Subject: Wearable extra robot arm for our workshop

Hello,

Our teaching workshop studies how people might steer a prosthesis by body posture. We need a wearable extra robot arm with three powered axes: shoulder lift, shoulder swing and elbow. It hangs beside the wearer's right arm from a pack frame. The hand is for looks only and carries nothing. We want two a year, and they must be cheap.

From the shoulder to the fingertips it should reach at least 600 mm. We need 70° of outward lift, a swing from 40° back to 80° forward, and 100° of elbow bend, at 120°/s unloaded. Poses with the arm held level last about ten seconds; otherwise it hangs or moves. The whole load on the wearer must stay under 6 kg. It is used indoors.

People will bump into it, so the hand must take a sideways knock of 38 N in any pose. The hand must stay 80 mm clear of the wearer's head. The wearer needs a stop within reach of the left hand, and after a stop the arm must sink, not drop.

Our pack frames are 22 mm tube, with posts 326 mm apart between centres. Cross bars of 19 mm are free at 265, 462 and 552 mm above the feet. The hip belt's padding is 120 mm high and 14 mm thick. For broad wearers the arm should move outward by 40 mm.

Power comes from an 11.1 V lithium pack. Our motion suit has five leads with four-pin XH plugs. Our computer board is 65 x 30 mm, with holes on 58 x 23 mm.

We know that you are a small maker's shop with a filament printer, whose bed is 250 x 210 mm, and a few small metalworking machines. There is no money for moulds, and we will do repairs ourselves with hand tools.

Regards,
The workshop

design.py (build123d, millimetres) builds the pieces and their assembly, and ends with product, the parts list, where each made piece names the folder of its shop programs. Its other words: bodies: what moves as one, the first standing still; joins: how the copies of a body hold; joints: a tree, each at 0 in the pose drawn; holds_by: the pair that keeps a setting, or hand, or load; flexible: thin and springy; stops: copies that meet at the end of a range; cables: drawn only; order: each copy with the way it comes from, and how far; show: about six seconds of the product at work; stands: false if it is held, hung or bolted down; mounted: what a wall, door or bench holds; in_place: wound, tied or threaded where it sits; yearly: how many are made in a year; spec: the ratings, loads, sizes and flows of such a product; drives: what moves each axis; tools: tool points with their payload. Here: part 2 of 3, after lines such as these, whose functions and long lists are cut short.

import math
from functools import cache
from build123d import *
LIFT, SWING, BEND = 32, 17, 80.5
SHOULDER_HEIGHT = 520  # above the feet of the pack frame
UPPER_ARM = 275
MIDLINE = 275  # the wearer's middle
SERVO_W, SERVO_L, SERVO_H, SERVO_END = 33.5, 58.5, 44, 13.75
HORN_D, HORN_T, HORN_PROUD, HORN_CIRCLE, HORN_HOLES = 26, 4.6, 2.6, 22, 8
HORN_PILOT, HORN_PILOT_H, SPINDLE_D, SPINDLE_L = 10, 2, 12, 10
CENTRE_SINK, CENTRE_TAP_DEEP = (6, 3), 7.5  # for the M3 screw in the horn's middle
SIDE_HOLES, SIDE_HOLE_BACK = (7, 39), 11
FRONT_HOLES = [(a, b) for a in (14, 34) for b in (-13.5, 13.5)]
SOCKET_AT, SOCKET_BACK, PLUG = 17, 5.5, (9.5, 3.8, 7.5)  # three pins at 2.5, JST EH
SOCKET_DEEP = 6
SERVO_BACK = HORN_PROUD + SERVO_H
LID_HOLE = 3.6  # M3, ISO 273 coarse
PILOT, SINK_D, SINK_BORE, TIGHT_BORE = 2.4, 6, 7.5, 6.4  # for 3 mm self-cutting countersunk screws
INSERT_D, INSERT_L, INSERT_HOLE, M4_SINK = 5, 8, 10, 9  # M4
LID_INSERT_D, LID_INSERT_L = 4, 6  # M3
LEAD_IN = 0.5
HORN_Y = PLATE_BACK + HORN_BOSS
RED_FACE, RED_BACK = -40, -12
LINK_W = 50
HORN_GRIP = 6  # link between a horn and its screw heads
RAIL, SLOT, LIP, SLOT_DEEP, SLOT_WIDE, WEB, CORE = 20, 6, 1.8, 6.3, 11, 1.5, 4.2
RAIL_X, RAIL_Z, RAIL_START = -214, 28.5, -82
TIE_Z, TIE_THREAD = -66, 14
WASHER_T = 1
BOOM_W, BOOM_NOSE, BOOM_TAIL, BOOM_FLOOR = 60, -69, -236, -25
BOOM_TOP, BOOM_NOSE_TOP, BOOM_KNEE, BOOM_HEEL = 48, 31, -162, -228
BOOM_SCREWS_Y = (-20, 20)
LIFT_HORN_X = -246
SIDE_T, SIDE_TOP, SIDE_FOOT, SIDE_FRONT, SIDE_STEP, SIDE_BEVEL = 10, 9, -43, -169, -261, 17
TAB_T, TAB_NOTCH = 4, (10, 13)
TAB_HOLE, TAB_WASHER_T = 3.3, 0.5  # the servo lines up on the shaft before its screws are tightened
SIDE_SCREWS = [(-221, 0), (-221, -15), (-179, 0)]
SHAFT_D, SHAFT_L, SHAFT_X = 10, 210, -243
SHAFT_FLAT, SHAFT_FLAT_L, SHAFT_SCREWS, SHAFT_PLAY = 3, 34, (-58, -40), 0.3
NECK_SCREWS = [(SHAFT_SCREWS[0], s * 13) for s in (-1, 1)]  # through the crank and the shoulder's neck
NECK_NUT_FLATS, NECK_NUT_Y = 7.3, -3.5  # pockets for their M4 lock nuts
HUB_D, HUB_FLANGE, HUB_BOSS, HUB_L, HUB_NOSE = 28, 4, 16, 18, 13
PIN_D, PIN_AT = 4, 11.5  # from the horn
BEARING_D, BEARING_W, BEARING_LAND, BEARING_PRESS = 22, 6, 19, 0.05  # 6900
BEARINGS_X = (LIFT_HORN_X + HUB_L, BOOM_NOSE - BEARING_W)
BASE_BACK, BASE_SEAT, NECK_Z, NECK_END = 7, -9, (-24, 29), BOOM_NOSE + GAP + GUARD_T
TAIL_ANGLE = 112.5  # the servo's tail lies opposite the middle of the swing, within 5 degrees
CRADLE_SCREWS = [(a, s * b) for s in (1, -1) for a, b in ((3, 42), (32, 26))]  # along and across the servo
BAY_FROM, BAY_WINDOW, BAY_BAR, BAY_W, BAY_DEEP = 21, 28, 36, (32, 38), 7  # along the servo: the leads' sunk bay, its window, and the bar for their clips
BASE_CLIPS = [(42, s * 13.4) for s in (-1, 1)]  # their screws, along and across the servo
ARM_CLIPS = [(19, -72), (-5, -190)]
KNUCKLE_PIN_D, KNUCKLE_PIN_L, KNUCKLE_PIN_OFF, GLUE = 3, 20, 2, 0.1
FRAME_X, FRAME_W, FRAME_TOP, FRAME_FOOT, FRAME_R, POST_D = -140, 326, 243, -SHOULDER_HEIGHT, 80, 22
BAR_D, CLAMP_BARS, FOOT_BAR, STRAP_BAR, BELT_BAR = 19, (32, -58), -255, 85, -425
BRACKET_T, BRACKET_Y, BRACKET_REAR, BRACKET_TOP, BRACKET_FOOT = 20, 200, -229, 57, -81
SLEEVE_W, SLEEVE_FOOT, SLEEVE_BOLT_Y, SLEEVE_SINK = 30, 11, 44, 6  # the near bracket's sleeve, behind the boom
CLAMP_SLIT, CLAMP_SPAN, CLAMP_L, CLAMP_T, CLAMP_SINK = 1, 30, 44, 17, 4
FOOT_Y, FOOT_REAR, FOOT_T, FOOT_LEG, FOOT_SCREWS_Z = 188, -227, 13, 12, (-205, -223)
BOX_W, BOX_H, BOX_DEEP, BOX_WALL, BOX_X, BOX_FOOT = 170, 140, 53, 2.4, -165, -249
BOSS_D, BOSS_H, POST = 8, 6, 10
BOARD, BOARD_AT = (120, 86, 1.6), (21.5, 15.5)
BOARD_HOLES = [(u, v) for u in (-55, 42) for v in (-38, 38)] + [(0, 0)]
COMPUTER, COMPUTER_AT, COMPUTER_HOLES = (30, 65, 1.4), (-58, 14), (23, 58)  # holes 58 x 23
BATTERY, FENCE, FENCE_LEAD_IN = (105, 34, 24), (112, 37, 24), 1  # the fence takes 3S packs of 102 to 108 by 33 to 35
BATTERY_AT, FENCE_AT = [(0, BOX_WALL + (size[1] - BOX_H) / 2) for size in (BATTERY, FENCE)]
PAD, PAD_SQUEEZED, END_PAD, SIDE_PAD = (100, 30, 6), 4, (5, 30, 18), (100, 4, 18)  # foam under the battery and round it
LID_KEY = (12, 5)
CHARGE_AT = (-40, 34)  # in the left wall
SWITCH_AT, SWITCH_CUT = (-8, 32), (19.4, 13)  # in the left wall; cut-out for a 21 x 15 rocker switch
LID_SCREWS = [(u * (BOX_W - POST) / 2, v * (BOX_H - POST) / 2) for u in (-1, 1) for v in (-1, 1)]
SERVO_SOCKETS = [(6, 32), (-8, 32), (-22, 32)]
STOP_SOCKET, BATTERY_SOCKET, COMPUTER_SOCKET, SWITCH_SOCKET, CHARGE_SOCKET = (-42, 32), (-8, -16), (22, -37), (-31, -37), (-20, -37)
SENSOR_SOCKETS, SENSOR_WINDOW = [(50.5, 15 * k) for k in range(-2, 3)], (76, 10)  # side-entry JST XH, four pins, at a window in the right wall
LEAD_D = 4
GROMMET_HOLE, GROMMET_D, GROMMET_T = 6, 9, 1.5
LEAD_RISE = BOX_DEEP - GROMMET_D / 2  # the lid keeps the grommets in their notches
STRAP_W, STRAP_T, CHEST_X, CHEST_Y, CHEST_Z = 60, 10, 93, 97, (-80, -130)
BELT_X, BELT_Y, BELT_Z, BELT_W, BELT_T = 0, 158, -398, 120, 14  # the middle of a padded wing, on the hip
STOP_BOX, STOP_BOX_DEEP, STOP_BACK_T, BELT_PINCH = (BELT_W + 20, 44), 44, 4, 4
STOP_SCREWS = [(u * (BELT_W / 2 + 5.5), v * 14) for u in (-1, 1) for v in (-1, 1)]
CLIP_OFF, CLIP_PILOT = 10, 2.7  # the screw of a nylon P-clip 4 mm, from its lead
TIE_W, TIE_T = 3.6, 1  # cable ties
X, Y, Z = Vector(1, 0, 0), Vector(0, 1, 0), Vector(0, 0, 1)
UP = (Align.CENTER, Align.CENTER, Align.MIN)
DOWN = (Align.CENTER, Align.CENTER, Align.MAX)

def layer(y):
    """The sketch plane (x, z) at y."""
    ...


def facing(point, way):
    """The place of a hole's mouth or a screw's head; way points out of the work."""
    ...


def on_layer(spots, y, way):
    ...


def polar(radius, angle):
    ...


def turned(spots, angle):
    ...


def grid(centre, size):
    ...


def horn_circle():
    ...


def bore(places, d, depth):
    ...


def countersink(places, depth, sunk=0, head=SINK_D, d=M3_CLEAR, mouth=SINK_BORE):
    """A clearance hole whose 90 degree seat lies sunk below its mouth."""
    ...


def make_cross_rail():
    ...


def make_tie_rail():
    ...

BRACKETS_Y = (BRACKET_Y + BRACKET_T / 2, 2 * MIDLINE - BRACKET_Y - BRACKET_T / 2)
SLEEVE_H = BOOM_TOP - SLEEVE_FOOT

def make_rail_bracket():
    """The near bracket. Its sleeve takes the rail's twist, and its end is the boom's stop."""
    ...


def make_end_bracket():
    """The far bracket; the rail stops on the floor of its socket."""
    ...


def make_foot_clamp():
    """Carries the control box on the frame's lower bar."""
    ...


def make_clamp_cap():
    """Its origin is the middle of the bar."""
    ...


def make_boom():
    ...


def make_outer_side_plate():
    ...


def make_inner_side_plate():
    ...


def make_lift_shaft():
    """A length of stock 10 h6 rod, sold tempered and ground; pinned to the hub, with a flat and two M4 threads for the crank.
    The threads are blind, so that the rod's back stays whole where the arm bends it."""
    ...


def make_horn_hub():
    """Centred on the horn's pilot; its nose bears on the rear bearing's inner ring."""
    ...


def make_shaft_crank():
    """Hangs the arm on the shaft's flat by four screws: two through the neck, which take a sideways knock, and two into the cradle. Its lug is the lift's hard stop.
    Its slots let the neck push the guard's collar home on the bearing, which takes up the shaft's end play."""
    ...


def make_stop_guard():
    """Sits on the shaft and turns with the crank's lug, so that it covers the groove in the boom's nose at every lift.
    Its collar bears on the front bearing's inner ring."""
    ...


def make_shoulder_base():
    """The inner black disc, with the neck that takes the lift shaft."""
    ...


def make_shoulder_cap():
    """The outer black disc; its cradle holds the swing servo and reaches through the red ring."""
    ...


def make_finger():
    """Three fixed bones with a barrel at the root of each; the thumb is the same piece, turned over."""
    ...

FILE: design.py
# ---- Control box: u across, v up, depth toward the rear
BOX_PLACE = Location(Plane((BOX_X, MIDLINE, BOX_FOOT + BOX_H / 2), x_dir=-Y, z_dir=-X))
BOX_SCREWS = [(s * (MIDLINE - FOOT_Y - BRACKET_T / 2), z - BOX_FOOT - BOX_H / 2) for s in (-1, 1) for z in FOOT_SCREWS_Z]
BOARD_Z = BOX_WALL + BOSS_H
BATTERY_Z = BOX_WALL + PAD_SQUEEZED
SWITCH_PLACE = Location(Plane((-BOX_W / 2, *SWITCH_AT), x_dir=Z, z_dir=-X))
CHARGE_PLACE = Location(Plane((-BOX_W / 2, *CHARGE_AT), x_dir=Y, z_dir=-X))
KEY_PLACE = Pos(0, (BOX_WALL - BOX_H) / 2, 0)
END_PADS = [Pos(BATTERY_AT[0] + s * (FENCE[0] - END_PAD[0]) / 2, BATTERY_AT[1], BOX_WALL) for s in (-1, 1)]
SIDE_PAD_PLACE = Pos(FENCE_AT[0], FENCE_AT[1] + (FENCE[1] - SIDE_PAD[1]) / 2, BOX_WALL)
BATTERY_LEAD_Z = BATTERY_Z + 17


def on_board(spot):
    return BOARD_AT[0] + spot[0], BOARD_AT[1] + spot[1]


GROMMETS = [Location(Plane((on_board(s)[0], BOX_H / 2 - BOX_WALL + GROMMET_T, LEAD_RISE), x_dir=Z, z_dir=Y)) for s in SERVO_SOCKETS + [STOP_SOCKET]]


def make_control_box():
    with BuildPart() as part:
        with BuildSketch():
            RectangleRounded(BOX_W, BOX_H, POST / 2)
        extrude(amount=BOX_DEEP)
        with BuildSketch(Plane.XY.offset(BOX_WALL)):
            Rectangle(BOX_W - 2 * BOX_WALL, BOX_H - 2 * BOX_WALL)
            with Locations(*LID_SCREWS):
                RectangleRounded(POST, POST, 2, mode=Mode.SUBTRACT)
        extrude(amount=BOX_DEEP, mode=Mode.SUBTRACT)
        bosses = [on_board(hole) for hole in BOARD_HOLES] + grid(COMPUTER_AT, COMPUTER_HOLES)
        with Locations(*[(u, v, BOX_WALL) for u, v in bosses]):
            Cylinder(BOSS_D / 2 - 1, BOSS_H, align=UP)
        with BuildSketch(Plane.XY.offset(BOX_WALL)):  # the battery's fence
            with Locations(FENCE_AT):
                Rectangle(FENCE[0] + 2 * BOX_WALL, FENCE[1] + 2 * BOX_WALL)
                Rectangle(*FENCE[:2], mode=Mode.SUBTRACT)
        extrude(amount=FENCE[2])
        rim = [e for e in part.edges() if abs(e.center().Z - BOX_WALL - FENCE[2]) < 0.1 and e.length > 2 * BOX_WALL]
        chamfer([e for e in rim if abs(e.center().X) < FENCE[0] / 2 + 0.1 and abs(e.center().Y - FENCE_AT[1]) < FENCE[1] / 2 + 0.1], FENCE_LEAD_IN)
        with Locations((FENCE[0] / 2, BATTERY_AT[1], BATTERY_LEAD_Z - 3)):
            Box(3 * BOX_WALL, FENCE[1] / 2, FENCE[2], align=UP, mode=Mode.SUBTRACT)  # for the battery's leads
        bore([facing((u, v, BOARD_Z), Z) for u, v in bosses], 1.8, BOSS_H + 1)
        bore([facing((u, v, BOX_DEEP), Z) for u, v in LID_SCREWS], LID_INSERT_D, LID_INSERT_L + 2)
        countersink([facing((u, v, BOX_WALL), Z) for u, v in BOX_SCREWS], BOX_WALL)
        with Locations(*GROMMETS):  # notches for the leads, in a wall thinned for their grommets
            for d, align in ((GROMMET_HOLE, Align.CENTER), (GROMMET_D + 2, Align.MIN)):
                Cylinder(d / 2, 2 * BOX_WALL, align=(Align.CENTER, Align.CENTER, align), mode=Mode.SUBTRACT)
                Box(GROMMET_D, d, 2 * BOX_WALL, align=(Align.MIN, Align.CENTER, align), mode=Mode.SUBTRACT)
        with Locations(SWITCH_PLACE):
            Box(*SWITCH_CUT, BOX_WALL, align=DOWN, mode=Mode.SUBTRACT)
        with BuildSketch(Plane(CHARGE_PLACE)):  # for an M12 barrel socket with two flats
            Circle(DC_PANEL_SOCKET_NECK / 2 + 0.15)
            Rectangle(2 * DC_PANEL_SOCKET_NECK, DC_PANEL_SOCKET_FLATS + 0.4, mode=Mode.INTERSECT)
        extrude(amount=-BOX_WALL, mode=Mode.SUBTRACT)
        with Locations(((BOX_W - BOX_WALL) / 2, BOARD_AT[1], BOARD_Z)):
            Box(BOX_WALL, *SENSOR_WINDOW, align=UP, mode=Mode.SUBTRACT)  # the motion suit's five leads plug in from outside, and pull free if snagged
        with Locations(KEY_PLACE * Pos(0, 0, BOX_DEEP)):
            Box(LID_KEY[0] + 0.6, BOX_WALL, LID_KEY[1] + 0.4, align=DOWN, mode=Mode.SUBTRACT)
    return part.part


def make_box_lid():
    with BuildPart() as part:
        with BuildSketch():
            RectangleRounded(BOX_W, BOX_H, POST / 2)
            with Locations((0, BOARD_AT[1])):
                with GridLocations(10, 40, 11, 2):
                    SlotOverall(28, 3, rotation=90, mode=Mode.SUBTRACT)  # vents
        extrude(amount=BOX_WALL)
        with Locations(*[(BATTERY_AT[0] + s * 30, BATTERY_AT[1]) for s in (-1, 1)]):
            Box(4, BATTERY[1] - 4, BOX_DEEP - BATTERY_Z - BATTERY[2], align=DOWN)  # press the battery into its pad
        with Locations(KEY_PLACE):  # turned round, the lid stands on this key and won't close
            Box(LID_KEY[0], BOX_WALL, LID_KEY[1], align=DOWN)
        chamfer(part.edges().filter_by(Axis.Y).filter_by_position(Axis.Z, -LID_KEY[1] - 0.1, -LID_KEY[1] + 0.1), 1)
        bore([facing((u, v, BOX_WALL), Z) for u, v in LID_SCREWS], LID_HOLE, BOX_WALL)
    return part.part


def make_controller_board():
    with BuildPart() as part:
        with BuildSketch():
            RectangleRounded(*BOARD[:2], 3)
            with Locations(*BOARD_HOLES):
                Circle(2.7 / 2, mode=Mode.SUBTRACT)
        extrude(amount=BOARD[2])
    return part.part


# ---- Stop button's housing on the hip belt, under the wearer's left hand: z out of the hip
STOP_PLACE = Location(Plane((BELT_X, MIDLINE + BELT_Y, BELT_Z), x_dir=-Z, z_dir=Y))
BELT_GRIP = (BELT_T - BELT_PINCH) / 2
STOP_PANEL, STOP_WALL, STOP_LEAD_Z = 2, 3, 14
STOP_TOP = BELT_GRIP + STOP_BOX_DEEP
STOP_GROMMET = Location(Plane((0, STOP_BOX[1] / 2 - STOP_WALL + GROMMET_T, STOP_LEAD_Z), x_dir=X, z_dir=Y))


def make_stop_housing():
    half, high = STOP_BOX[0] / 2, STOP_BOX[1]
    with BuildPart() as part:
        with BuildSketch(Plane.XZ):
            Polygon((-half, -BELT_GRIP), (half, -BELT_GRIP), (half, 10), (high / 2, STOP_TOP - 4), (high / 2, STOP_TOP), (-high / 2, STOP_TOP), (-high / 2, STOP_TOP - 4), (-half, 10), align=None)
        extrude(amount=high / 2, both=True)
        Box(BELT_W + 1, high, 2 * BELT_GRIP, mode=Mode.SUBTRACT)
        with BuildSketch(Plane.XZ):
            right = [(BELT_W / 2 - 1, 0), (BELT_W / 2 - 1, 16), (high / 2 - STOP_WALL, STOP_TOP - 6), (high / 2 - STOP_WALL, STOP_TOP - STOP_PANEL)]
            Polygon(*right, *[(-u, z) for u, z in reversed(right)], align=None)
        extrude(amount=high / 2 - STOP_WALL, both=True, mode=Mode.SUBTRACT)
        bore([facing((0, 0, STOP_TOP), Z)], 16.2, STOP_PANEL)
        bore([STOP_GROMMET], GROMMET_HOLE, GROMMET_T)
        bore([STOP_GROMMET * Pos(0, 0, STOP_WALL)], GROMMET_D + 2, STOP_WALL)
        bore([facing((u, v, -BELT_GRIP), -Z) for u, v in STOP_SCREWS], PILOT, 10)
    return part.part


def make_stop_back():
    with BuildPart() as part:
        with BuildSketch():
            RectangleRounded(*STOP_BOX, 2)
        extrude(amount=-STOP_BACK_T)
        countersink([facing((u, v, -STOP_BACK_T), -Z) for u, v in STOP_SCREWS], STOP_BACK_T)
    return part.part


# ---- Bought: servo. The horn's face is z = 0 and the case's tail lies along +x.
SIDE_TAPS = [facing((x, s * SERVO_W / 2, SIDE_HOLE_BACK - SERVO_BACK), s * Y) for x in SIDE_HOLES for s in (-1, 1)]
FRONT_TAPS = [facing((x, y, -HORN_PROUD), Z) for x, y in FRONT_HOLES]
HORN_TAPS = [facing((x, y, 0), Z) for x, y in horn_circle()]
CENTRE_TAP = Pos(0, 0, HORN_PILOT_H - CENTRE_SINK[1])
CASE_TAP_DEEP = 6.5
IDLER_PLACE = Pos(0, 0, -SERVO_BACK - HORN_PROUD) * Rot(180, 0, 0)


def socket_place(side):
    return Location(Plane((SOCKET_AT, side * (SERVO_W / 2 - SOCKET_DEEP), SOCKET_BACK - SERVO_BACK), x_dir=X, z_dir=side * Y))


def make_servo_case():
    middle = (SERVO_L / 2 - SERVO_END, 0)
    with BuildPart() as part:
        with BuildSketch(Plane.XY.offset(-HORN_PROUD)):
            with Locations(middle):
                RectangleRounded(SERVO_L, SERVO_W, 3)
        extrude(amount=-SERVO_H)
        chamfer(part.edges().filter_by(Axis.Z, reverse=True), LEAD_IN)
        with BuildSketch(*[Plane.XY.offset(-HORN_PROUD - z) for z in (12, 28)]):  # seams of the case's three sections
            with Locations(middle):
                Rectangle(SERVO_L + 2, SERVO_W + 2)
                RectangleRounded(SERVO_L - 0.6, SERVO_W - 0.6, 2.7, mode=Mode.SUBTRACT)
        extrude(amount=0.4, mode=Mode.SUBTRACT)
        bore([Location(), IDLER_PLACE], HORN_D + 0.6, HORN_T + 0.2)
        bore([Location(), IDLER_PLACE], SPINDLE_D + 0.06, SPINDLE_L + 0.05)
        bore(SIDE_TAPS + FRONT_TAPS, 2.5, CASE_TAP_DEEP)
        with Locations(socket_place(1), socket_place(-1)):
            Box(PLUG[0] + 0.1, PLUG[1] + 0.1, SOCKET_DEEP, align=UP, mode=Mode.SUBTRACT)
    return part.part


def horn_body():
    with BuildPart() as part:
        Cylinder(HORN_D / 2, HORN_T, align=DOWN)
        Cylinder(SPINDLE_D / 2, SPINDLE_L, align=DOWN)
        Cylinder(HORN_PILOT / 2, HORN_PILOT_H, align=UP)
        chamfer(part.edges().group_by(Axis.Z)[-1], 0.3)
        bore(HORN_TAPS, 2.5, HORN_T)
    return part.part


def make_servo_horn():
    with BuildPart() as part:
        add(horn_body())
        bore([Pos(0, 0, HORN_PILOT_H)], *CENTRE_SINK)
        bore([CENTRE_TAP], 3, CENTRE_TAP_DEEP)  # M3
    return part.part


def make_servo_idler():
    """It has the horn's faces, and runs free on its own bearing in the servo's back."""
    with BuildPart() as part:
        add(horn_body())
        with BuildSketch(Plane.XY.offset(HORN_PILOT_H)):
            RegularPolygon(1.25, 6, major_radius=False)
        extrude(amount=-2, mode=Mode.SUBTRACT)
    return part.part


def make_servo_plug():
    with BuildPart() as part:
        Box(*PLUG, align=UP)
        with Locations((0, PLUG[1] / 2)):
            Box(2, 1.2, PLUG[2], align=UP, mode=Mode.SUBTRACT)  # key
    return part.part


# ---- Bought: small parts
def socket_screw(d, length, head, key):
    with BuildPart() as part:
        Cylinder(d / 2, length, align=DOWN)
        Cylinder(head / 2, d, align=UP)
        chamfer(part.edges().group_by(Axis.Z)[-1], d / 12)
        chamfer(part.edges().group_by(Axis.Z)[0], 0.12 * d)
        with BuildSketch(Plane.XY.offset(d)):
            RegularPolygon(key / 2, 6, major_radius=False)
        extrude(amount=-0.55 * d, mode=Mode.SUBTRACT)
    return part.part


def sunk_screw(d, length, head, key=0):
    """With a hexagon socket, or else self-cutting, with a point and a cross recess."""
    with BuildPart() as part:
        with BuildSketch(Plane.XZ):
            tip = [(d / 2, 0.1 * d - length), (0.4 * d, -length)] if key else [(d / 2, 1.2 * d - length), (0.1, -length)]
            Polygon((0, 0), (head / 2, 0), (d / 2, (d - head) / 2), *tip, (0, -length), align=None)
        revolve(axis=Axis.Z)
        with BuildSketch():
            if key:
                RegularPolygon(key / 2, 6, major_radius=False)
            else:
                Rectangle(3, 0.8)
                Rectangle(0.8, 3)
        extrude(amount=-1.2, mode=Mode.SUBTRACT)
    return part.part


def pan_screw(d, length):
    with BuildPart() as part:
        with BuildSketch(Plane.XZ):
            Polygon((0, 0.83 * d), (0.6 * d, 0.83 * d), (0.95 * d, 0.45 * d), (0.95 * d, 0), (d / 2, 0), (d / 2, 0.8 * d - length), (0.1 * d, -length), (0, -length), align=None)
        revolve(axis=Axis.Z)
        with BuildSketch(Plane.XY.offset(0.83 * d)):
            Rectangle(d, d / 4)
            Rectangle(d / 4, d)
        extrude(amount=-0.45 * d, mode=Mode.SUBTRACT)
    return part.part


def ring(inner, outer, high):
    with BuildPart() as part:
        with BuildSketch():
            Circle(outer / 2)
            if inner:
                Circle(inner / 2, mode=Mode.SUBTRACT)
        extrude(amount=high)
    return part.part


def insert(d, length):
    with BuildPart() as part:
        Cylinder(d / 2, length, align=DOWN)
        bore([Location()], d - 1, length)
    return part.part


SPRING_PIN_D = 4  # nominal diameter: that of the drilled hole
SPRING_PIN_L = 16  # length
SPRING_PIN_WALL = 0.8  # wall thickness
SPRING_PIN_CHAMFER = 0.75  # length of the tapered ends
SPRING_PIN_SLOT = 0.48  # slot width, fitted


def make_spring_pin_pin():
    with BuildPart() as pin:
        with Locations((0, 0, -SPRING_PIN_L / 2)):
            Cylinder(SPRING_PIN_D / 2, SPRING_PIN_L)
            chamfer(pin.edges().filter_by(GeomType.CIRCLE), SPRING_PIN_CHAMFER, 0.5 * SPRING_PIN_WALL)
            Cylinder(SPRING_PIN_D / 2 - SPRING_PIN_WALL, SPRING_PIN_L, mode=Mode.SUBTRACT)
        with Locations((0, -SPRING_PIN_D / 2, -SPRING_PIN_L / 2)):
            Box(SPRING_PIN_SLOT, SPRING_PIN_D, SPRING_PIN_L, mode=Mode.SUBTRACT)
    return pin.part


def lock_nut(d, flats, high):
    with BuildPart() as part:
        with BuildSketch():
            RegularPolygon(flats / 2, 6, major_radius=False)
        extrude(amount=0.8 * d)
        with Locations((0, 0, 0.8 * d)):
            Cone(0.47 * flats, 0.4 * flats, high - 0.8 * d, align=UP)  # round the nylon ring
        Cylinder(d / 2, high, align=UP, mode=Mode.SUBTRACT)
    return part.part


def dowel(d, length):
    with BuildPart() as part:
        Cylinder(d / 2, length, align=UP)
        chamfer(part.edges().filter_by(GeomType.CIRCLE), d / 10)
    return part.part


def make_slot_nut():
    """Slides in from the rail's end; its shoulders are z = 0 and the slot runs along y."""
    with BuildPart() as part:
        with BuildSketch(Plane.XZ):
            Polygon((2.9, 1), (-2.9, 1), (-2.9, 0), (-4.75, 0), (-4.75, -1.6), (-3.05, -3.3), (3.05, -3.3), (4.75, -1.6), (4.75, 0), (2.9, 0), align=None)
        extrude(amount=5, both=True)
        Cylinder(2.5, 10, mode=Mode.SUBTRACT)
    return part.part


P_CLIP_NYLON_D = 4  # diameter of the cable or bundle that it holds
P_CLIP_NYLON_W = 10  # width of the band
P_CLIP_NYLON_T = 1.2  # thickness of the band
P_CLIP_NYLON_BEND = 1  # inner radius of the upper leg's bend
P_CLIP_NYLON_HOLE = 4.4  # screw hole
P_CLIP_NYLON_HX = 10.0  # from the cable's axis to the screw
P_CLIP_NYLON_END = 15.0  # from the cable's axis to the legs' end


def make_p_clip_nylon_band():
    r, b = P_CLIP_NYLON_D / 2 + P_CLIP_NYLON_T / 2, P_CLIP_NYLON_BEND + P_CLIP_NYLON_T / 2  # to the middle of the band: the loop, the upper leg's bend
    zl, zu = r + P_CLIP_NYLON_T / 2, 1.5 * P_CLIP_NYLON_T + 0.2
    fall = math.asin((zl - zu - b) / (r + b))
    xb = (r + b) * math.cos(fall)
    deg = math.degrees(fall)
    with BuildPart() as band:
        with BuildLine(Plane.XZ) as path:
            Line((P_CLIP_NYLON_END, P_CLIP_NYLON_T / 2), (0, P_CLIP_NYLON_T / 2))
            CenterArc((0, zl), r, -90, -270 - deg)
            CenterArc((xb, zu + b), b, 180 - deg, 90 + deg)
            Line((xb, zu), (P_CLIP_NYLON_END, zu))
        with BuildSketch(Plane(origin=(P_CLIP_NYLON_END, 0, P_CLIP_NYLON_T / 2), x_dir=(0, 1, 0), z_dir=(-1, 0, 0))):
            Rectangle(P_CLIP_NYLON_W, P_CLIP_NYLON_T)
        sweep(path=path.line)
        with Locations((P_CLIP_NYLON_HX, 0)):
            Cylinder(P_CLIP_NYLON_HOLE / 2, 10, mode=Mode.SUBTRACT)
        fillet(band.edges().filter_by(Axis.Z).group_by(Axis.X)[-1], 0.4 * P_CLIP_NYLON_W)  # the legs' rounded ends
    return band.part


def make_cable_tie():
    """Round the bracket's sleeve and the three leads that lie on its front."""
    half, top, front = SLEEVE_W / 2, SLEEVE_H / 2, SLEEVE_W / 2 + LEAD_D + 0.5
    inside = [(-half, -top), (half, -top), (front, -6.5), (front, 6.5), (half, top), (-half, top)]
    with BuildPart() as part:
        with BuildSketch(Plane.XZ):
            Polygon(*inside, align=None)
            offset(amount=TIE_T)
            with Locations((-half - 2.5, 0)):
                Rectangle(4, 5)
            Polygon(*inside, align=None, mode=Mode.SUBTRACT)
        extrude(amount=TIE_W / 2, both=True)
    return part.part


def make_post_tie():
    """Round the frame's post and the stop button's lead, which lies behind it."""
    with BuildPart() as part:
        for grow, mode in ((TIE_T, Mode.ADD), (0, Mode.SUBTRACT)):
            with BuildSketch():
                Circle(POST_D / 2 + grow)
                with Locations((-POST_D / 2, 0)):
                    SlotCenterToCenter(LEAD_D, LEAD_D + 0.2 + 2 * grow)
                if grow:
                    with Locations((0, -POST_D / 2 - 2.5)):
                        Rectangle(5, 4)
            extrude(amount=TIE_W / 2, both=True, mode=mode)
    return part.part


def make_lead_tie():
    """Drawn tight round a lead behind its grommet, so that a pull doesn't reach the plug."""
    with BuildPart() as part:
        with BuildSketch():
            Circle(LEAD_D / 2 + TIE_T)
            with Locations((-LEAD_D / 2 - 2.5, 0)):
                Rectangle(4, 4.5)
            Circle(LEAD_D / 2, mode=Mode.SUBTRACT)
        extrude(amount=-2.5)
    return part.part


def make_grommet():
    """The wall's outer face is z = 0."""
    with BuildPart() as part:
        with Locations((0, 0, GROMMET_T / 2), (0, 0, -1.5 * GROMMET_T)):
            Cylinder(GROMMET_D / 2, GROMMET_T)
        fillet(part.edges().filter_by(GeomType.CIRCLE), 0.5)
        Cylinder(GROMMET_HOLE / 2, GROMMET_T, align=DOWN)
        Cylinder(LEAD_D / 2, 6 * GROMMET_T, mode=Mode.SUBTRACT)
    return part.part


def foam_pad(size):
    with BuildPart() as part:
        Box(*size, align=UP)
    return part.part


def make_computer():
    with BuildPart() as part:
        with BuildSketch():
            RectangleRounded(*COMPUTER[:2], 3)
            with Locations(*grid((0, 0), COMPUTER_HOLES)):
                Circle(2.75 / 2, mode=Mode.SUBTRACT)
        extrude(amount=COMPUTER[2])
        with Locations((0, 0, COMPUTER[2])):
            for (u, v), size in (((-1, 6), (12, 12, 1.2)), ((0, 25), (12, 12, 1.4)), ((11.5, 0), (5, 50, 8.5)), ((-11, 19), (8, 11, 3.2)), ((-12, -9), (6, 8, 2.6)), ((-12, -21), (6, 8, 2.6))):
                with Locations((u, v)):
                    Box(*size, align=UP)  # processor, card, header and three sockets
    return part.part


def make_battery():
    with BuildPart() as part:
        Box(*BATTERY, align=UP)
        fillet(part.edges(), 2)
    return part.part


# ---- Bought: rocker switch, 21 x 15; its rim sits on z = 0
ROCKER_SWITCH_L = 21  # rim length, in front of the panel
ROCKER_SWITCH_W = 15  # rim width
ROCKER_SWITCH_RIM = 2  # rim thickness
ROCKER_SWITCH_CUT_L = 19.2  # cut-out length
ROCKER_SWITCH_CUT_W = 13  # cut-out width
ROCKER_SWITCH_PANEL_MIN = 0.8  # thinnest panel
ROCKER_SWITCH_PANEL_MAX = 2.5  # thickest panel
ROCKER_SWITCH_DEPTH = 12.5  # body depth behind the panel's front, without the tabs
ROCKER_SWITCH_TILT = 10  # tilt of the rocker to either side
ROCKER_SWITCH_TAB_W = 4.8  # width of the push-on tabs
ROCKER_SWITCH_TAB_L = 7.5  # length of the tabs
ROCKER_SWITCH_TABS = [[0, 0], [7, 0]]  # tabs' places, x and y

def make_rocker_switch_housing():
    with BuildPart() as housing:
        with Locations((0, 0, ROCKER_SWITCH_RIM / 2)):
            Box(ROCKER_SWITCH_L, ROCKER_SWITCH_W, ROCKER_SWITCH_RIM)
        fillet(housing.edges().filter_by(Axis.Z), 1)
        chamfer(housing.faces().sort_by(Axis.Z)[-1].edges(), 0.5)
        with Locations((0, 0, -ROCKER_SWITCH_DEPTH / 2)):
            Box(ROCKER_SWITCH_CUT_L - 0.3, ROCKER_SWITCH_CUT_W - 0.3, ROCKER_SWITCH_DEPTH)
        with BuildSketch(Plane.XZ):  # snap wedges at both ends; their slopes take every panel thickness
            end = ROCKER_SWITCH_CUT_L / 2 - 0.2
            Polygon((end, -ROCKER_SWITCH_PANEL_MIN), (end + 0.75, -ROCKER_SWITCH_PANEL_MAX - 0.4), (end, -ROCKER_SWITCH_DEPTH * 0.65), align=None)
            mirror(about=Plane.YZ)
        extrude(amount=ROCKER_SWITCH_CUT_W * 0.22, both=True)
        with Locations((0, 0, -2.5 - ROCKER_SWITCH_L / 10)):  # well for the rocker
            Box(ROCKER_SWITCH_CUT_L - 2.3, ROCKER_SWITCH_CUT_W - 1.7, ROCKER_SWITCH_L, align=(Align.CENTER, Align.CENTER, Align.MIN), mode=Mode.SUBTRACT)
        with Locations(Location((0, 0, ROCKER_SWITCH_RIM / 2), (90, 0, 0))):
            Cylinder(0.65, ROCKER_SWITCH_CUT_W - 0.8, mode=Mode.SUBTRACT)  # the rocker's pivots snap in here
        with Locations(*[(x, y, -ROCKER_SWITCH_DEPTH - ROCKER_SWITCH_TAB_L / 2) for x, y in ROCKER_SWITCH_TABS]):
            Box(0.8, ROCKER_SWITCH_TAB_W, ROCKER_SWITCH_TAB_L)
        with Locations(*[Location((x, y, -ROCKER_SWITCH_DEPTH - ROCKER_SWITCH_TAB_L * 0.6), (0, 90, 0)) for x, y in ROCKER_SWITCH_TABS]):
            Cylinder(ROCKER_SWITCH_TAB_W / 7, 2, mode=Mode.SUBTRACT)
    return housing.part


def make_rocker_switch_rocker():
    r, slope = ROCKER_SWITCH_CUT_L / 2 - 1.3, math.tan(math.radians(ROCKER_SWITCH_TILT))
    top = ROCKER_SWITCH_RIM / 2 + 0.3  # height of the V's bottom above the pivot
    with BuildPart() as level:
        with BuildSketch(Plane.XZ):
            Circle(r)
            Polygon((0, top), (r, top + r * slope), (r, -2), (-r, -2), (-r, top + r * slope), align=None, mode=Mode.INTERSECT)
        extrude(amount=ROCKER_SWITCH_CUT_W / 2 - 1, both=True)
        with Locations(Location((0, 0, 0), (90, 0, 0))):
            Cylinder(0.6, ROCKER_SWITCH_CUT_W - 0.9)
        with BuildSketch(Plane(Location((0.55 * r, 0, top + 0.55 * r * slope), (0, -ROCKER_SWITCH_TILT, 0)))):
            Rectangle(r * 0.4, 0.6)  # I: on
        extrude(amount=-0.2, mode=Mode.SUBTRACT)
        with BuildSketch(Plane(Location((-0.55 * r, 0, top + 0.55 * r * slope), (0, ROCKER_SWITCH_TILT, 0)))):
            Circle(r * 0.2)  # O: off
            Circle(r * 0.2 - 0.5, mode=Mode.SUBTRACT)
        extrude(amount=-0.2, mode=Mode.SUBTRACT)
    with BuildPart() as rocker:
        with Locations(Location((0, 0, ROCKER_SWITCH_RIM / 2), (0, -ROCKER_SWITCH_TILT, 0))):
            add(level.part)
    return rocker.part


# ---- Bought: charging socket, 5.5 x 2.5; its flange sits on z = 0
DC_PANEL_SOCKET_PIN = 2.45  # centre pin
DC_PANEL_SOCKET_MOUTH = 6.3  # opening for the plug
DC_PANEL_SOCKET_FLANGE = 13.8  # flange diameter
DC_PANEL_SOCKET_FLANGE_H = 2  # flange height
DC_PANEL_SOCKET_NECK = 12  # major diameter of the neck's thread
DC_PANEL_SOCKET_FLATS = 11  # across the neck's two flats
DC_PANEL_SOCKET_LEN = 14  # neck length behind the panel's front
DC_PANEL_SOCKET_DEEP = 10  # depth that the plug enters
DC_PANEL_SOCKET_PANEL = 2  # panel thickness as drawn
DC_PANEL_SOCKET_NUT = 14  # nut, across flats
DC_PANEL_SOCKET_NUT_H = 4.3  # nut height
DC_PANEL_SOCKET_TAGS = [[0, 0], [0, -4], [0, 4]]  # solder tags, as [x, y]: centre pin, sleeve, switch
DC_PANEL_SOCKET_TAG = [2.2, 0.4, 4.5]  # tag: width, thickness, length


def make_dc_panel_socket_body():
    with BuildPart() as body:
        Cylinder(DC_PANEL_SOCKET_NECK / 2, DC_PANEL_SOCKET_LEN, align=(Align.CENTER, Align.CENTER, Align.MAX))
        Box(DC_PANEL_SOCKET_NECK, DC_PANEL_SOCKET_FLATS, 2 * DC_PANEL_SOCKET_LEN, mode=Mode.INTERSECT)  # two flats keep it from turning
        Cylinder(DC_PANEL_SOCKET_FLANGE / 2, DC_PANEL_SOCKET_FLANGE_H, align=(Align.CENTER, Align.CENTER, Align.MIN))
        chamfer(body.edges().group_by(Axis.Z)[-1], 0.5)
        with Locations((0, 0, DC_PANEL_SOCKET_FLANGE_H)):
            Cylinder(DC_PANEL_SOCKET_MOUTH / 2, DC_PANEL_SOCKET_DEEP, align=(Align.CENTER, Align.CENTER, Align.MAX), mode=Mode.SUBTRACT)
    return body.part


def make_dc_panel_socket_metal():
    wide, thick, long = DC_PANEL_SOCKET_TAG
    with BuildPart() as metal:
        with Locations((0, 0, DC_PANEL_SOCKET_FLANGE_H - DC_PANEL_SOCKET_DEEP)):
            Cylinder(DC_PANEL_SOCKET_PIN / 2, DC_PANEL_SOCKET_DEEP - 1, align=(Align.CENTER, Align.CENTER, Align.MIN))
        fillet(metal.edges().group_by(Axis.Z)[-1], 0.3 * DC_PANEL_SOCKET_PIN)
        for x, y in DC_PANEL_SOCKET_TAGS:
            with Locations((x, y, -DC_PANEL_SOCKET_LEN - long / 2)):
                Box(wide, thick, long)
            with Locations(Location((x, y, -DC_PANEL_SOCKET_LEN - 0.65 * long), (90, 0, 0))):
                Cylinder(0.28 * wide, 2, mode=Mode.SUBTRACT)  # wire eye
    return metal.part


def make_dc_panel_socket_nut():
    with BuildPart() as nut:
        with BuildSketch(Plane.XY.offset(-DC_PANEL_SOCKET_PANEL)):
            RegularPolygon(DC_PANEL_SOCKET_NUT / 2, 6, major_radius=False, rotation=30)
            Circle(DC_PANEL_SOCKET_NECK / 2 + 0.02, mode=Mode.SUBTRACT)
        extrude(amount=-DC_PANEL_SOCKET_NUT_H)
    return nut.part


# ---- Bought: stop button, 16 mm; its collar sits on z = 0
def make_stop_body():
    with BuildPart() as part:
        Cylinder(10, 5, align=UP)
        fillet(part.edges().group_by(Axis.Z)[-1], 1.2)
        Cylinder(8, 9.5, align=DOWN)
        bore([facing((0, 0, 5), Z)], 13.4, 5)
    return part.part


def make_stop_head():
    with BuildPart() as part:
        with Locations((0, 0, 13)):
            Cylinder(15, 14, align=UP)
        fillet(part.edges().group_by(Axis.Z)[-1], 7)
        fillet(part.edges().group_by(Axis.Z)[0], 1.5)
        with Locations((0, 0, 4)):
            Cylinder(6.6, 20, align=UP)
    return part.part


def make_stop_nut():
    with BuildPart() as part:
        with Locations((0, 0, -STOP_PANEL - 2)):
            Cylinder(10, 4)
            with PolarLocations(10, 12):
                Cylinder(1, 4, mode=Mode.SUBTRACT)
            Cylinder(8, 4, mode=Mode.SUBTRACT)
    return part.part


def make_stop_contacts():
    with BuildPart() as part:
        with Locations((0, 0, -12.5)):
            Box(20, 20, 6)
        fillet(part.edges().filter_by(Axis.Z), 2)
        with Locations((0, 0, -15.5)):
            with GridLocations(8.8, 0, 2, 1):
                Box(8.5, 17.8, 12.5, align=DOWN)
        with Locations((0, 0, -28)):
            with GridLocations(8.8, 13.3, 2, 2):
                Box(2.8, 0.5, 6, align=DOWN)
    return part.part


# ---- Bought: the pack frame with its harness, built about the wearer's middle; stitches and the buckles' insides are left off
LADDER_SLOT, LADDER_PITCH, LADDER_DEEP = (23, 7), 12, 4
STRAP_RING_AT, STRAP_RING = (84, 90, -25), (16, 2)
CLOTH, BINDING_W, BINDING_T, SAG_SPAN = 2, 11, 1, 60
WRAP = POST_D / 2 + CLOTH
# The hood's rows: z, its folds from the middle outward as (y, x before the frame), how far it sags between them, and x of the rear panel's middle
HOOD_TOP = [(FRAME_TOP, [(22, WRAP), (84, WRAP), (150, WRAP)], 0, -WRAP), (188, [(36, 23), (76, 23), (128, 17)], 5, 0), (133, [(48, 35), (66, 35), (84, 31)], 2, 16)]
HOOD_SKIRT = [HOOD_TOP[-1], (STRAP_BAR + 16, [(48, WRAP), (66, WRAP), (110, WRAP)], 0, -WRAP), (55, [(48, WRAP), (66, WRAP), (110, WRAP)], 0, -WRAP)]
HOOD_CORNER = [(190, 180), (143, 180), (118, 206), (102, 238), (97, 270)]  # y, z of the opening round the tube's bend
HOOD_ARCH = [(135, 50), (122, 85), (92, 104), (0, 104)]  # y, z of the hem over the shoulder straps
TOP_LOOP_Y, TOP_LOOP = 73, (50, 18, 5)  # webbing loops on the top bar: length, width, height
SIDE_LOOP_Z, SIDE_LOOP, SIDE_LOOP_WIRE, SIDE_TAB = 144, (20, 32), 3.5, (12, 24)  # a D-ring in a webbing tab on each post
LIFTER_AT = (FRAME_X + 35, 62, 133)  # where a load strap draws the hood forward
# The hip belt's rows: x, y, heading, top, foot, thickness
WING_REAR = [(-117, 55, 80, -336, -478, 22), (-101, 108, 62, -335, -479, 22), (-66, 146, 30, -337, -472, 19), (BELT_X - 24, BELT_Y, 0, BELT_Z + BELT_W / 2, BELT_Z - BELT_W / 2, BELT_T)]
WING_FRONT = [(BELT_X + 24, *WING_REAR[-1][1:]), (55, 149, -30, -340, -449, 16), (79, 128, -50, -344, -434, 14), (93, 108, -60, -351, -421, 11), (98, 98, -63, -366, -406, 6)]
WAIST_Z, WAIST_W, WAIST_FRONT = -388, 50, 126  # the webbing between the wings
WAIST = [(34, 164, -8), (62, 156, -32), (88, 131, -52), (112, 85, -72), (WAIST_FRONT, 25, -90)]  # x, y, heading
LUMBAR_PAD, BELT_BUCKLE, BUCKLE_GRIP = (30, 150, 150), (14, 76, 60), 13
WAIST_ADJUSTER, HIP_ADJUSTER = (75, 148, -43), (-66, 158, 26)  # x, y, heading
HIP_STRAP, HIP_STRAP_Z = [(FRAME_X + 6, FRAME_W / 2, -12), (-100, 155, -4), (-66, 158, 16), (-30, 165, 4)], -445  # steadies a wing from the post


def ladder_slots(face):
    """The three windows of a ladder-lock buckle; the plane's x lies across the webbing."""
    with Locations(*[face.location * Pos(0, k * LADDER_PITCH) for k in (-1, 0, 1)]):
        Box(*LADDER_SLOT, 2 * LADDER_DEEP, mode=Mode.SUBTRACT)


@cache
def make_pack_frame():
    half = FRAME_W / 2
    with BuildPart() as part:
        with BuildLine(Plane.YZ.offset(FRAME_X)) as hoop:
            FilletPolyline((-half, FRAME_FOOT), (-half, FRAME_TOP), (half, FRAME_TOP), (half, FRAME_FOOT), radius=FRAME_R)
        with BuildSketch(Plane.XY.offset(FRAME_FOOT)):
            with Locations((FRAME_X, -half)):
                Circle(POST_D / 2)
        sweep(path=hoop.wire())
        with Locations(*[(FRAME_X, 0, z) for z in (STRAP_BAR, *CLAMP_BARS, FOOT_BAR, BELT_BAR)]):
            Cylinder(BAR_D / 2, FRAME_W, rotation=(90, 0, 0))
    return part.part


def hood_plan(z, folds, sag, rear, grow):
    """The hood's outline at one height: round both posts, and from fold to fold across the front."""
    half, wrap = FRAME_W / 2, WRAP + grow
    side = [(x + grow, y) for y, x in folds] + [(wrap, half)]
    front = [(x, -y) for x, y in reversed(side)] + side
    spans = [[(x0, y0), ((x0 + x1) / 2 - sag * min(1, (y1 - y0) / SAG_SPAN), (y0 + y1) / 2), (x1, y1)] for (x0, y0), (x1, y1) in zip(front, front[1:])]
    left, right = (Edge.make_three_point_arc((s * wrap, s * half), (0, s * (half + wrap)), (-s * wrap, s * half)) for s in (1, -1))
    back = Edge.make_spline([(-wrap, half), (rear - grow, 0), (-wrap, -half)], [-Y, -Y])
    return Pos(FRAME_X, 0, z) * Face(Wire([*map(Edge.make_spline, spans), left, back, right]))


def hood_form(grow):
    with BuildPart(mode=Mode.PRIVATE) as form:
        loft([hood_plan(*row, grow) for row in HOOD_TOP])
        loft([hood_plan(*row, grow) for row in HOOD_SKIRT], ruled=True)
        with BuildSketch(Plane.XZ):
            with Locations((FRAME_X, FRAME_TOP)):
                Circle(WRAP + grow)
                Rectangle(4 * WRAP, 2 * WRAP, align=(Align.CENTER, Align.MIN), mode=Mode.INTERSECT)
        extrude(amount=FRAME_W / 2, both=True)
    return form.part


def hood_openings(spare=0):
    with BuildSketch(Plane.YZ.offset(FRAME_X), mode=Mode.PRIVATE) as openings:
        with BuildLine():
            Spline(*HOOD_CORNER[1:])
            Polyline(HOOD_CORNER[-1], (HOOD_CORNER[0][0], HOOD_CORNER[-1][1]), *HOOD_CORNER[:2])
        make_face()
        if spare:
            offset(amount=spare)
        else:
            with BuildLine():
                Spline(*HOOD_ARCH[:-1], tangents=[(0, 1), (-1, 0)])
                Polyline(*HOOD_ARCH[-2:], (0, HOOD_ARCH[0][1]), HOOD_ARCH[0])
            make_face()
        mirror(about=Plane.YZ)
    return openings.sketch


def make_pack_hood():
    """Cloth, sewn round the posts and the top bar; the load straps draw it forward in folds, and the tube shows at its bound corners."""
    half, (length, wide, high) = FRAME_W / 2 + WRAP, TOP_LOOP
    with BuildPart() as binding:
        extrude(hood_openings(BINDING_W), LINK_W, both=True)
        add(hood_form(BINDING_T), mode=Mode.INTERSECT)
    with BuildPart() as side_loop:
        with BuildLine(layer(half + SIDE_LOOP_WIRE / 2 + 1)) as wire:
            rear, front, tall = FRAME_X - SIDE_LOOP[0] / 4, FRAME_X + 3 * SIDE_LOOP[0] / 4, SIDE_LOOP[1] / 2
            FilletPolyline((rear, SIDE_LOOP_Z - tall), (front, SIDE_LOOP_Z - tall), (front, SIDE_LOOP_Z + tall), (rear, SIDE_LOOP_Z + tall), radius=[4, tall - 1, tall - 1, 4], close=True)
        with BuildSketch(Plane(wire.wire() @ 0, z_dir=wire.wire() % 0)):
            Circle(SIDE_LOOP_WIRE / 2)
        sweep(path=wire.wire())
        with BuildSketch(Plane.XY.offset(SIDE_LOOP_Z)):
            with Locations(Location((rear - 2, half + 0.5), (0, 0, 35))):
                SlotOverall(SIDE_TAB[0] + 2, SIDE_LOOP_WIRE + 3)
        extrude(amount=SIDE_TAB[1] / 2, both=True)
    with BuildPart() as part:
        add([hood_form(0), binding.part, side_loop.part, side_loop.part.mirror(Plane.XZ)])
        with BuildSketch(Plane.YZ.offset(FRAME_X)):
            with Locations(*[(s * TOP_LOOP_Y, FRAME_TOP + WRAP - 5) for s in (-1, 1)]):
                Ellipse(length / 2, high + 5)
                Ellipse(length / 2 - CLOTH, high + 5 - CLOTH, mode=Mode.SUBTRACT)
            with Locations((0, FRAME_TOP + WRAP - 5)):
                Rectangle(FRAME_W, LINK_W, align=(Align.CENTER, Align.MAX), mode=Mode.SUBTRACT)
        extrude(amount=wide / 2, both=True)
        add(hood_form(-CLOTH), mode=Mode.SUBTRACT)
        extrude(hood_openings(), LINK_W, both=True, mode=Mode.SUBTRACT)
    return part.part


def round_waist(x, y, heading, z):
    """An upright plane across the belt's left half; its x points up and its y outward."""
    return Plane((x, y, z), x_dir=Z, z_dir=-Vector(polar(1, heading)))


def wing(rows):
    return [round_waist(x, y, heading, (top + foot) / 2) * strap_section(top - foot, thick) for x, y, heading, top, foot, thick in rows]


def adjuster(wide):
    """A ladder-lock buckle for webbing of that width."""
    with BuildPart(mode=Mode.PRIVATE) as part:
        Box(wide + 8, 2 * LADDER_DEEP, 3 * LADDER_PITCH - 4)
        fillet(part.edges().filter_by(Axis.Y), 3)
        with Locations(*[(0, 0, s * (LADDER_PITCH + 1) / 2) for s in (-1, 1)]):
            Box(wide + 1, 2 * LADDER_DEEP, LADDER_SLOT[1] + 2, mode=Mode.SUBTRACT)
    return part.part


def make_hip_belt():
    """A lumbar pad and two padded wings that taper toward the front, where webbing runs through an adjuster on each to the buckle."""
    with BuildPart() as left:
        for rows in (WING_REAR, [WING_REAR[-1], WING_FRONT[0]], WING_FRONT):
            loft(wing(rows))
        for rows, z, wide, place in ((WAIST, WAIST_Z, WAIST_W, WAIST_ADJUSTER), (HIP_STRAP, HIP_STRAP_Z, WAIST_W / 2, HIP_ADJUSTER)):
            loft([round_waist(*row, z) * strap_section(wide, CLOTH + 1) for row in rows])
            add(round_waist(*place, z) * adjuster(wide))
    with BuildPart() as buckle:
        with Locations((WAIST_FRONT, 0, WAIST_Z)):
            Box(*BELT_BUCKLE)
            fillet(buckle.edges(), 4)
            with Locations(*[(0, 0, s * (BELT_BUCKLE[2] / 2 + 4)) for s in (-1, 1)]):
                Cylinder(BUCKLE_GRIP, BELT_BUCKLE[0], rotation=(0, 90, 0), mode=Mode.SUBTRACT)
            with Locations((BELT_BUCKLE[0] / 2, -BUCKLE_GRIP - 4, 0)):
                Box(4, 1, BELT_BUCKLE[2], mode=Mode.SUBTRACT)  # where its halves meet
    with BuildPart() as part:
        with Locations((FRAME_X + (POST_D + LUMBAR_PAD[0]) / 2, 0, sum(WING_REAR[0][3:5]) / 2)):
            Box(*LUMBAR_PAD)
        fillet(part.edges(), LUMBAR_PAD[0] / 2 - 3)
        with Locations((FRAME_X, 0, BELT_BAR)):
            Box(2 * POST_D, 70, 26)  # sleeve on the lowest bar
        add([left.part, left.part.mirror(Plane.XZ), buckle.part])
        add(make_pack_frame(), mode=Mode.SUBTRACT)
    return part.part


def make_back_pad():
    """Stretched between the frame's posts."""
    with BuildPart() as part:
        with BuildSketch(Plane.XY.offset(-220)):
            with Locations((FRAME_X + POST_D / 2, 0)):
                RectangleRounded(20, FRAME_W + POST_D, 8, align=(Align.MIN, Align.CENTER))
            with Locations(*[(FRAME_X, s * FRAME_W / 2) for s in (-1, 1)]):
                Circle(POST_D / 2 + 2)
                Circle(POST_D / 2, mode=Mode.SUBTRACT)
        extrude(amount=125)
    return part.part


def strap_section(width, thick):
    with BuildSketch() as section:
        RectangleRounded(width, thick, 0.45 * thick)
    return section.sketch


def webbing(rows, side):
    """Sections through rows of (place, heading, width, thickness, the way its face looks)."""
    flip = lambda v: Vector(v[0], side * v[1], v[2])
    return [Plane(flip(p), x_dir=flip(way).cross(flip(look)), z_dir=flip(way)) * strap_section(w, t) for p, way, w, t, look in rows]


def shoulder_strap(side):
    chest = [((CHEST_X, CHEST_Y, z), (0, 0, -1), STRAP_W, STRAP_T, (1, 0, 0)) for z in CHEST_Z]
    over = [((FRAME_X + 9, 58, STRAP_BAR), (1, 0, 0), 50, 8, (0, 0, 1)), ((-85, 66, 80), (1, 0.15, -0.2), STRAP_W, 12, (0, 0.2, 1)),
            ((-18, 75, 56), (1, 0.1, -0.55), STRAP_W + 4, 14, (0.4, 0.3, 1)), ((40, 82, 10), (1, 0.15, -1.1), STRAP_W + 4, 14, (1, 0.3, 1)),
            ((79, 91, -42), (0.55, 0.15, -1), STRAP_W, 12, (1, 0.15, 0.5)), chest[0]]
    under = [chest[1], ((92, 116, -168), (-0.12, 0.6, -1), 54, STRAP_T, (1, 0.4, 0)), ((86, 144, -207), (-0.4, 0.6, -1), 40, 8, (1, 1, 0))]
    buckle = [((88, 141, -202), (-0.55, 0.5, -1), 32, 12, (1, 1.2, 0)), ((68, 160, -240), (-0.55, 0.5, -1), 32, 12, (1, 1.2, 0))]
    strip = [((71, 157, -235), (-0.8, 0.4, -1), 22, 3, (1, 1.6, 0)), ((27, 172, -268), (-1, 0.15, -0.85), 22, 3, (0.2, 1, 0)),
             ((-30, 178, -316), (-1, 0, -0.8), 22, 3, (0, 1, 0)), ((FRAME_X + 9, 168, -395), (-1, -0.15, -0.75), 22, 3, (0, 1, 0))]
    tail = [((73, 159, -232), (-0.25, 0.3, -1), 20, 2, (1, 1.3, 0)), ((70, 168, -287), (0.4, 0.1, -1), 20, 2, (0.8, 1, 0)),
            ((118, 172, -347), (0.7, -0.1, -1), 20, 2, (0.8, 1, 0)), ((140, 168, -392), (0.35, -0.1, -1), 20, 2, (0.8, 1, 0))]
    chest_tail = [((CHEST_X + 2, CHEST_Y, -112), (0.25, 0, -1), 16, 2, (1, 0, 0)), ((CHEST_X + 18, CHEST_Y + 2, -212), (0.1, 0, -1), 16, 2, (1, 0, 0))]
    lifter = [(LIFTER_AT, (1, 0, -0.5), 22, 3, (0.5, 0, 1)), ((-62, 69, 98), (1, 0.15, -0.85), 22, 3, (0.6, 0.1, 1)), ((-14, 76, 59), (1, 0.1, -0.7), 22, 3, (0.5, 0.2, 1))]
    ends = [Vector(p[0], side * p[1], p[2]) for p, *_ in buckle]
    across = (ends[1] - ends[0]).cross(Vector(1, side * 1.2, 0)).normalized()
    out = across.cross(ends[1] - ends[0]).normalized()
    with BuildPart() as part:
        for rows in (over, chest, under, buckle, strip, lifter, tail if side < 0 else chest_tail):
            loft(webbing(rows, side))
        ladder_slots(Plane((ends[0] + ends[1]) / 2 + out * 6, x_dir=across, z_dir=out))
        with Locations((STRAP_RING_AT[0], side * STRAP_RING_AT[1], STRAP_RING_AT[2])):
            Torus(*STRAP_RING, rotation=(0, -10, 0))
        with Locations((CHEST_X + 2, 0, sum(CHEST_Z) / 2)):  # this side's half of the chest strap and of its buckle
            for thick, length, wide in ((3, CHEST_Y, 20), (10, 24, 28)):
                Box(thick, length, wide, align=(Align.CENTER, Align.MIN if side > 0 else Align.MAX, Align.CENTER))
        with Locations((FRAME_X, side * over[0][0][1], STRAP_BAR)):
            Cylinder(BAR_D / 2 + 3, 54, rotation=(90, 0, 0))  # loop round the bar
        add(make_pack_frame(), mode=Mode.SUBTRACT)
    return part.part


def make_right_strap():
    return shoulder_strap(-1)


def make_left_strap():
    return shoulder_strap(1)


# ---- Where the links stand
PACK = Pos(0, 0, SHOULDER_HEIGHT)
SHOULDER = PACK * Rot(-LIFT, 0, 0)
UPPER = SHOULDER * Rot(0, -SWING, 0)
ELBOW = UPPER * Pos(0, 0, -UPPER_ARM)
FORE = ELBOW * Rot(0, 90 - BEND, 0)
WEARER = PACK * Pos(0, MIDLINE, 0)
CONTROL = PACK * BOX_PLACE
STOP = PACK * STOP_PLACE
BUTTON = STOP * Pos(0, 0, STOP_TOP)
SWITCH = CONTROL * SWITCH_PLACE
CHARGE = CONTROL * CHARGE_PLACE
ROCKER_AXIS = SWITCH * Pos(0, 0, ROCKER_SWITCH_RIM / 2)


def servo_place(link, angle):
    """A servo with its horn outward and its tail at this angle in the link's plane."""
    return link * layer(HORN_Y).location * Rot(0, 0, angle)


LIFT_SERVO = PACK * Location(Plane((LIFT_HORN_X, 0, 0), x_dir=-Z, z_dir=X))
HUB = SHOULDER * Location(Plane((LIFT_HORN_X, 0, 0), x_dir=-Z, z_dir=X))
SERVOS = [LIFT_SERVO, servo_place(SHOULDER, TAIL_ANGLE), servo_place(ELBOW, 90)]
HORNS = [HUB, servo_place(UPPER, 0), servo_place(FORE, 0)]
PLUGS = [s * socket_place(side) for s, side in zip(SERVOS, (1, -1, 1))]
FEET_Y = (FOOT_Y + BRACKET_T / 2, 2 * MIDLINE - FOOT_Y - BRACKET_T / 2)
CLAMPS = [PACK * Pos(FRAME_X, y, z) for y in BRACKETS_Y for z in CLAMP_BARS] + [PACK * Pos(FRAME_X, y, FOOT_BAR) for y in FEET_Y]
CLAMP_HOLES = [c * facing((0, 0, s * CLAMP_SPAN / 2), X) for c in CLAMPS for s in (-1, 1)]
TIE_ENDS = [PACK * facing((RAIL_X, MIDLINE + s * (MIDLINE - BRACKET_Y), TIE_Z), s * Y) for s in (-1, 1)]
BOOM_BOLTS = [PACK * Pos(RAIL_X, y, BOOM_TOP) for y in BOOM_SCREWS_Y]
BRACKET_BOLTS = [PACK * Pos(RAIL_X, y, BRACKET_TOP) for y in BRACKETS_Y]
SLEEVE_BOLT = PACK * Pos(RAIL_X, SLEEVE_BOLT_Y, BOOM_TOP - SLEEVE_SINK)
TIES_Y, POST_TIES_Z = (110, 140), (-285, -335)
LEAD_MOUTHS = [CONTROL * p for p in GROMMETS] + [STOP * STOP_GROMMET]
BAY = SHOULDER * layer(0).location * Rot(0, 0, TAIL_ANGLE)  # along the swing servo, across it, and outward
CLIPS = [BAY * Location(Plane((a, b, BAY_DEEP - BASE_BACK), x_dir=(0, -b, 0), z_dir=-Z)) for a, b in BASE_CLIPS]
CLIPS += [UPPER * Location(Plane((x - CLIP_OFF, RED_BACK, z), x_dir=X, z_dir=Y)) for x, z in ARM_CLIPS]

if __name__ == "__main__":
    servo_case, servo_horn, servo_plug, finger = make_servo_case(), make_servo_horn(), make_servo_plug(), make_finger()
    foot_clamp, clamp_cap, end_pad = make_foot_clamp(), make_clamp_cap(), foam_pad(END_PAD)
    short_horn_screw, horn_screw, cheek_screw = (socket_screw(2.5, length, 4.5, 2) for length in (8, 10, 12))
    case_screw, link_screw, knuckle_pin = sunk_screw(2.5, 8, 5.6, 1.5), sunk_screw(4, 25, M4_SINK, 2.5), ring(0, KNUCKLE_PIN_D, KNUCKLE_PIN_L)
    screw_12, screw_20, screw_25, screw_30 = (sunk_screw(3, length, SINK_D) for length in (12, 20, 25, 30))
    wrist_screw, wrist_nut, board_screw, clip_screw = sunk_screw(3, 18, 6.7, 2), lock_nut(3, 5.5, 4), pan_screw(2.2, 6.5), pan_screw(3.5, 9.5)
    shaft_screw, clamp_screw, lid_screw = socket_screw(4, 8, 7, 3), socket_screw(4, 20, 7, 3), socket_screw(3, 8, 5.5, 2.5)
    servo_idler, centre_screw, neck_screw, neck_nut = make_servo_idler(), socket_screw(3, 6, 5.5, 2.5), sunk_screw(4, 16, M4_SINK, 2.5), lock_nut(4, 7, 5)
    sleeve_bolt, boom_bolt, bracket_bolt, tie_bolt = (socket_screw(5, length, 8.5, 4) for length in (10, 16, 25, 30))
    washer, tab_washer, slot_nut = ring(5.3, 10, WASHER_T), ring(2.7, 6, TAB_WASHER_T), make_slot_nut()
    clamp_insert, lid_insert = insert(INSERT_D, INSERT_L), insert(LID_INSERT_D, LID_INSERT_L)
    outer_ring, inner_ring = ring(13.9, BEARING_D, BEARING_W), ring(SHAFT_D, 13.8, BEARING_W)
    cable_clip, cable_tie, post_tie, lead_tie, grommet = make_p_clip_nylon_band(), make_cable_tie(), make_post_tie(), make_lead_tie(), make_grommet()
    bearing_places = [facing((x, 0, 0), X) for x in BEARINGS_X]
    assembly = Compound(children=[
        WEARER * make_pack_frame(),  # Pack frame-1
        WEARER * make_pack_hood(),  # Pack hood-1
        WEARER * make_back_pad(),  # Back pad-1
        WEARER * make_hip_belt(),  # Hip belt-1
        WEARER * make_right_strap(),  # Right strap-1
        WEARER * make_left_strap(),  # Left strap-1
        PACK * Pos(0, BRACKETS_Y[0], 0) * make_rail_bracket(),  # Rail bracket-1
        PACK * Pos(0, BRACKETS_Y[1], 0) * make_end_bracket(),  # End bracket-1
        *[PACK * Pos(0, y, 0) * foot_clamp for y in FEET_Y],  # Foot clamp
        *[p * clamp_cap for p in CLAMPS],  # Clamp cap
        *[p * Pos(0, 0, -CLAMP_SLIT / 2) * clamp_insert for p in CLAMP_HOLES],  # Clamp insert
        *[p * Pos(0, 0, CLAMP_SLIT / 2 + CLAMP_T - CLAMP_SINK) * clamp_screw for p in CLAMP_HOLES],  # Clamp screw
        PACK * Pos(RAIL_X, RAIL_START, RAIL_Z) * Rot(-90, 0, 0) * make_cross_rail(),  # Cross rail-1
        PACK * Pos(RAIL_X, BRACKET_Y + BRACKET_T, TIE_Z) * Rot(-90, 0, 0) * make_tie_rail(),  # Tie rail-1
        *[PACK * Pos(RAIL_X, y, RAIL_Z + RAIL / 2 - LIP) * slot_nut for y in (*BOOM_SCREWS_Y, *BRACKETS_Y, SLEEVE_BOLT_Y)],  # Slot nut
        *[p * washer for p in BOOM_BOLTS + BRACKET_BOLTS + TIE_ENDS + [SLEEVE_BOLT]],  # Washer
        *[p * Pos(0, 0, WASHER_T) * boom_bolt for p in BOOM_BOLTS],  # Boom bolt
        *[p * Pos(0, 0, WASHER_T) * bracket_bolt for p in BRACKET_BOLTS],  # Bracket bolt
        SLEEVE_BOLT * Pos(0, 0, WASHER_T) * sleeve_bolt,  # Sleeve bolt-1
        *[p * Pos(0, 0, WASHER_T) * tie_bolt for p in TIE_ENDS],  # Tie bolt
        PACK * make_boom(),  # Boom-1
        PACK * make_outer_side_plate(),  # Outer side plate-1
        PACK * make_inner_side_plate(),  # Inner side plate-1
        *[PACK * p * screw_25 for s in (-1, 1) for p in on_layer(SIDE_SCREWS, s * (BOOM_W / 2 + SIDE_T), s * Y)],  # Side plate screw
        *[LIFT_SERVO * p * Pos(0, 0, TAB_T) * tab_washer for p in SIDE_TAPS],  # Tab washer
        *[LIFT_SERVO * p * Pos(0, 0, TAB_T + TAB_WASHER_T) * short_horn_screw for p in SIDE_TAPS],  # Tab screw
        *[p * servo_case for p in SERVOS],  # Servo case
        *[p * servo_horn for p in HORNS],  # Servo horn
        *[p * CENTRE_TAP * centre_screw for p in HORNS],  # Centre screw
        *[p * IDLER_PLACE * servo_idler for p in HORNS[1:]],  # Servo idler
        *[p * servo_plug for p in PLUGS],  # Servo plug
        *[s * p * Pos(0, 0, HORN_PROUD) * case_screw for s in SERVOS[1:] for p in FRONT_TAPS],  # Case screw
        HUB * make_horn_hub(),  # Horn hub-1
        *[HUB * p * Pos(0, 0, HUB_FLANGE) * short_horn_screw for p in HORN_TAPS],  # Hub screw
        HUB * Location(Plane((0, HUB_BOSS / 2, PIN_AT), x_dir=Z, z_dir=Y)) * make_spring_pin_pin(),  # Hub pin-1
        SHOULDER * Pos(SHAFT_X, 0, 0) * Rot(-90, 0, 0) * make_lift_shaft(),  # Lift shaft-1
        *[PACK * p * outer_ring for p in bearing_places],  # Bearing outer ring
        *[SHOULDER * p * inner_ring for p in bearing_places],  # Bearing inner ring
        SHOULDER * make_shoulder_base(),  # Shoulder base-1
        SHOULDER * layer(BASE_BACK).location * make_shaft_crank(),  # Shaft crank-1
        *[SHOULDER * p * shaft_screw for p in on_layer([(x, 0) for x in SHAFT_SCREWS], BASE_BACK, Y)],  # Shaft screw
        *[SHOULDER * p * neck_screw for p in on_layer(NECK_SCREWS, BASE_BACK, Y)],  # Neck screw
        *[SHOULDER * layer(NECK_NUT_Y).location * Pos(x, z) * Rot(0, 0, 30) * neck_nut for x, z in NECK_SCREWS],  # Neck nut
        SHOULDER * make_stop_guard(),  # Stop guard-1
        SHOULDER * make_shoulder_cap(),  # Shoulder cap-1
        *[SHOULDER * p * clamp_insert for p in on_layer(turned(CRADLE_SCREWS, TAIL_ANGLE), BASE_SEAT, Y)],  # Cradle insert
        *[SHOULDER * p * link_screw for p in on_layer(turned(CRADLE_SCREWS, TAIL_ANGLE), BASE_BACK, Y)],  # Cradle screw
        *[h * p * Pos(0, 0, HORN_GRIP) * horn_screw for h in HORNS[1:] for p in HORN_TAPS],  # Horn screw
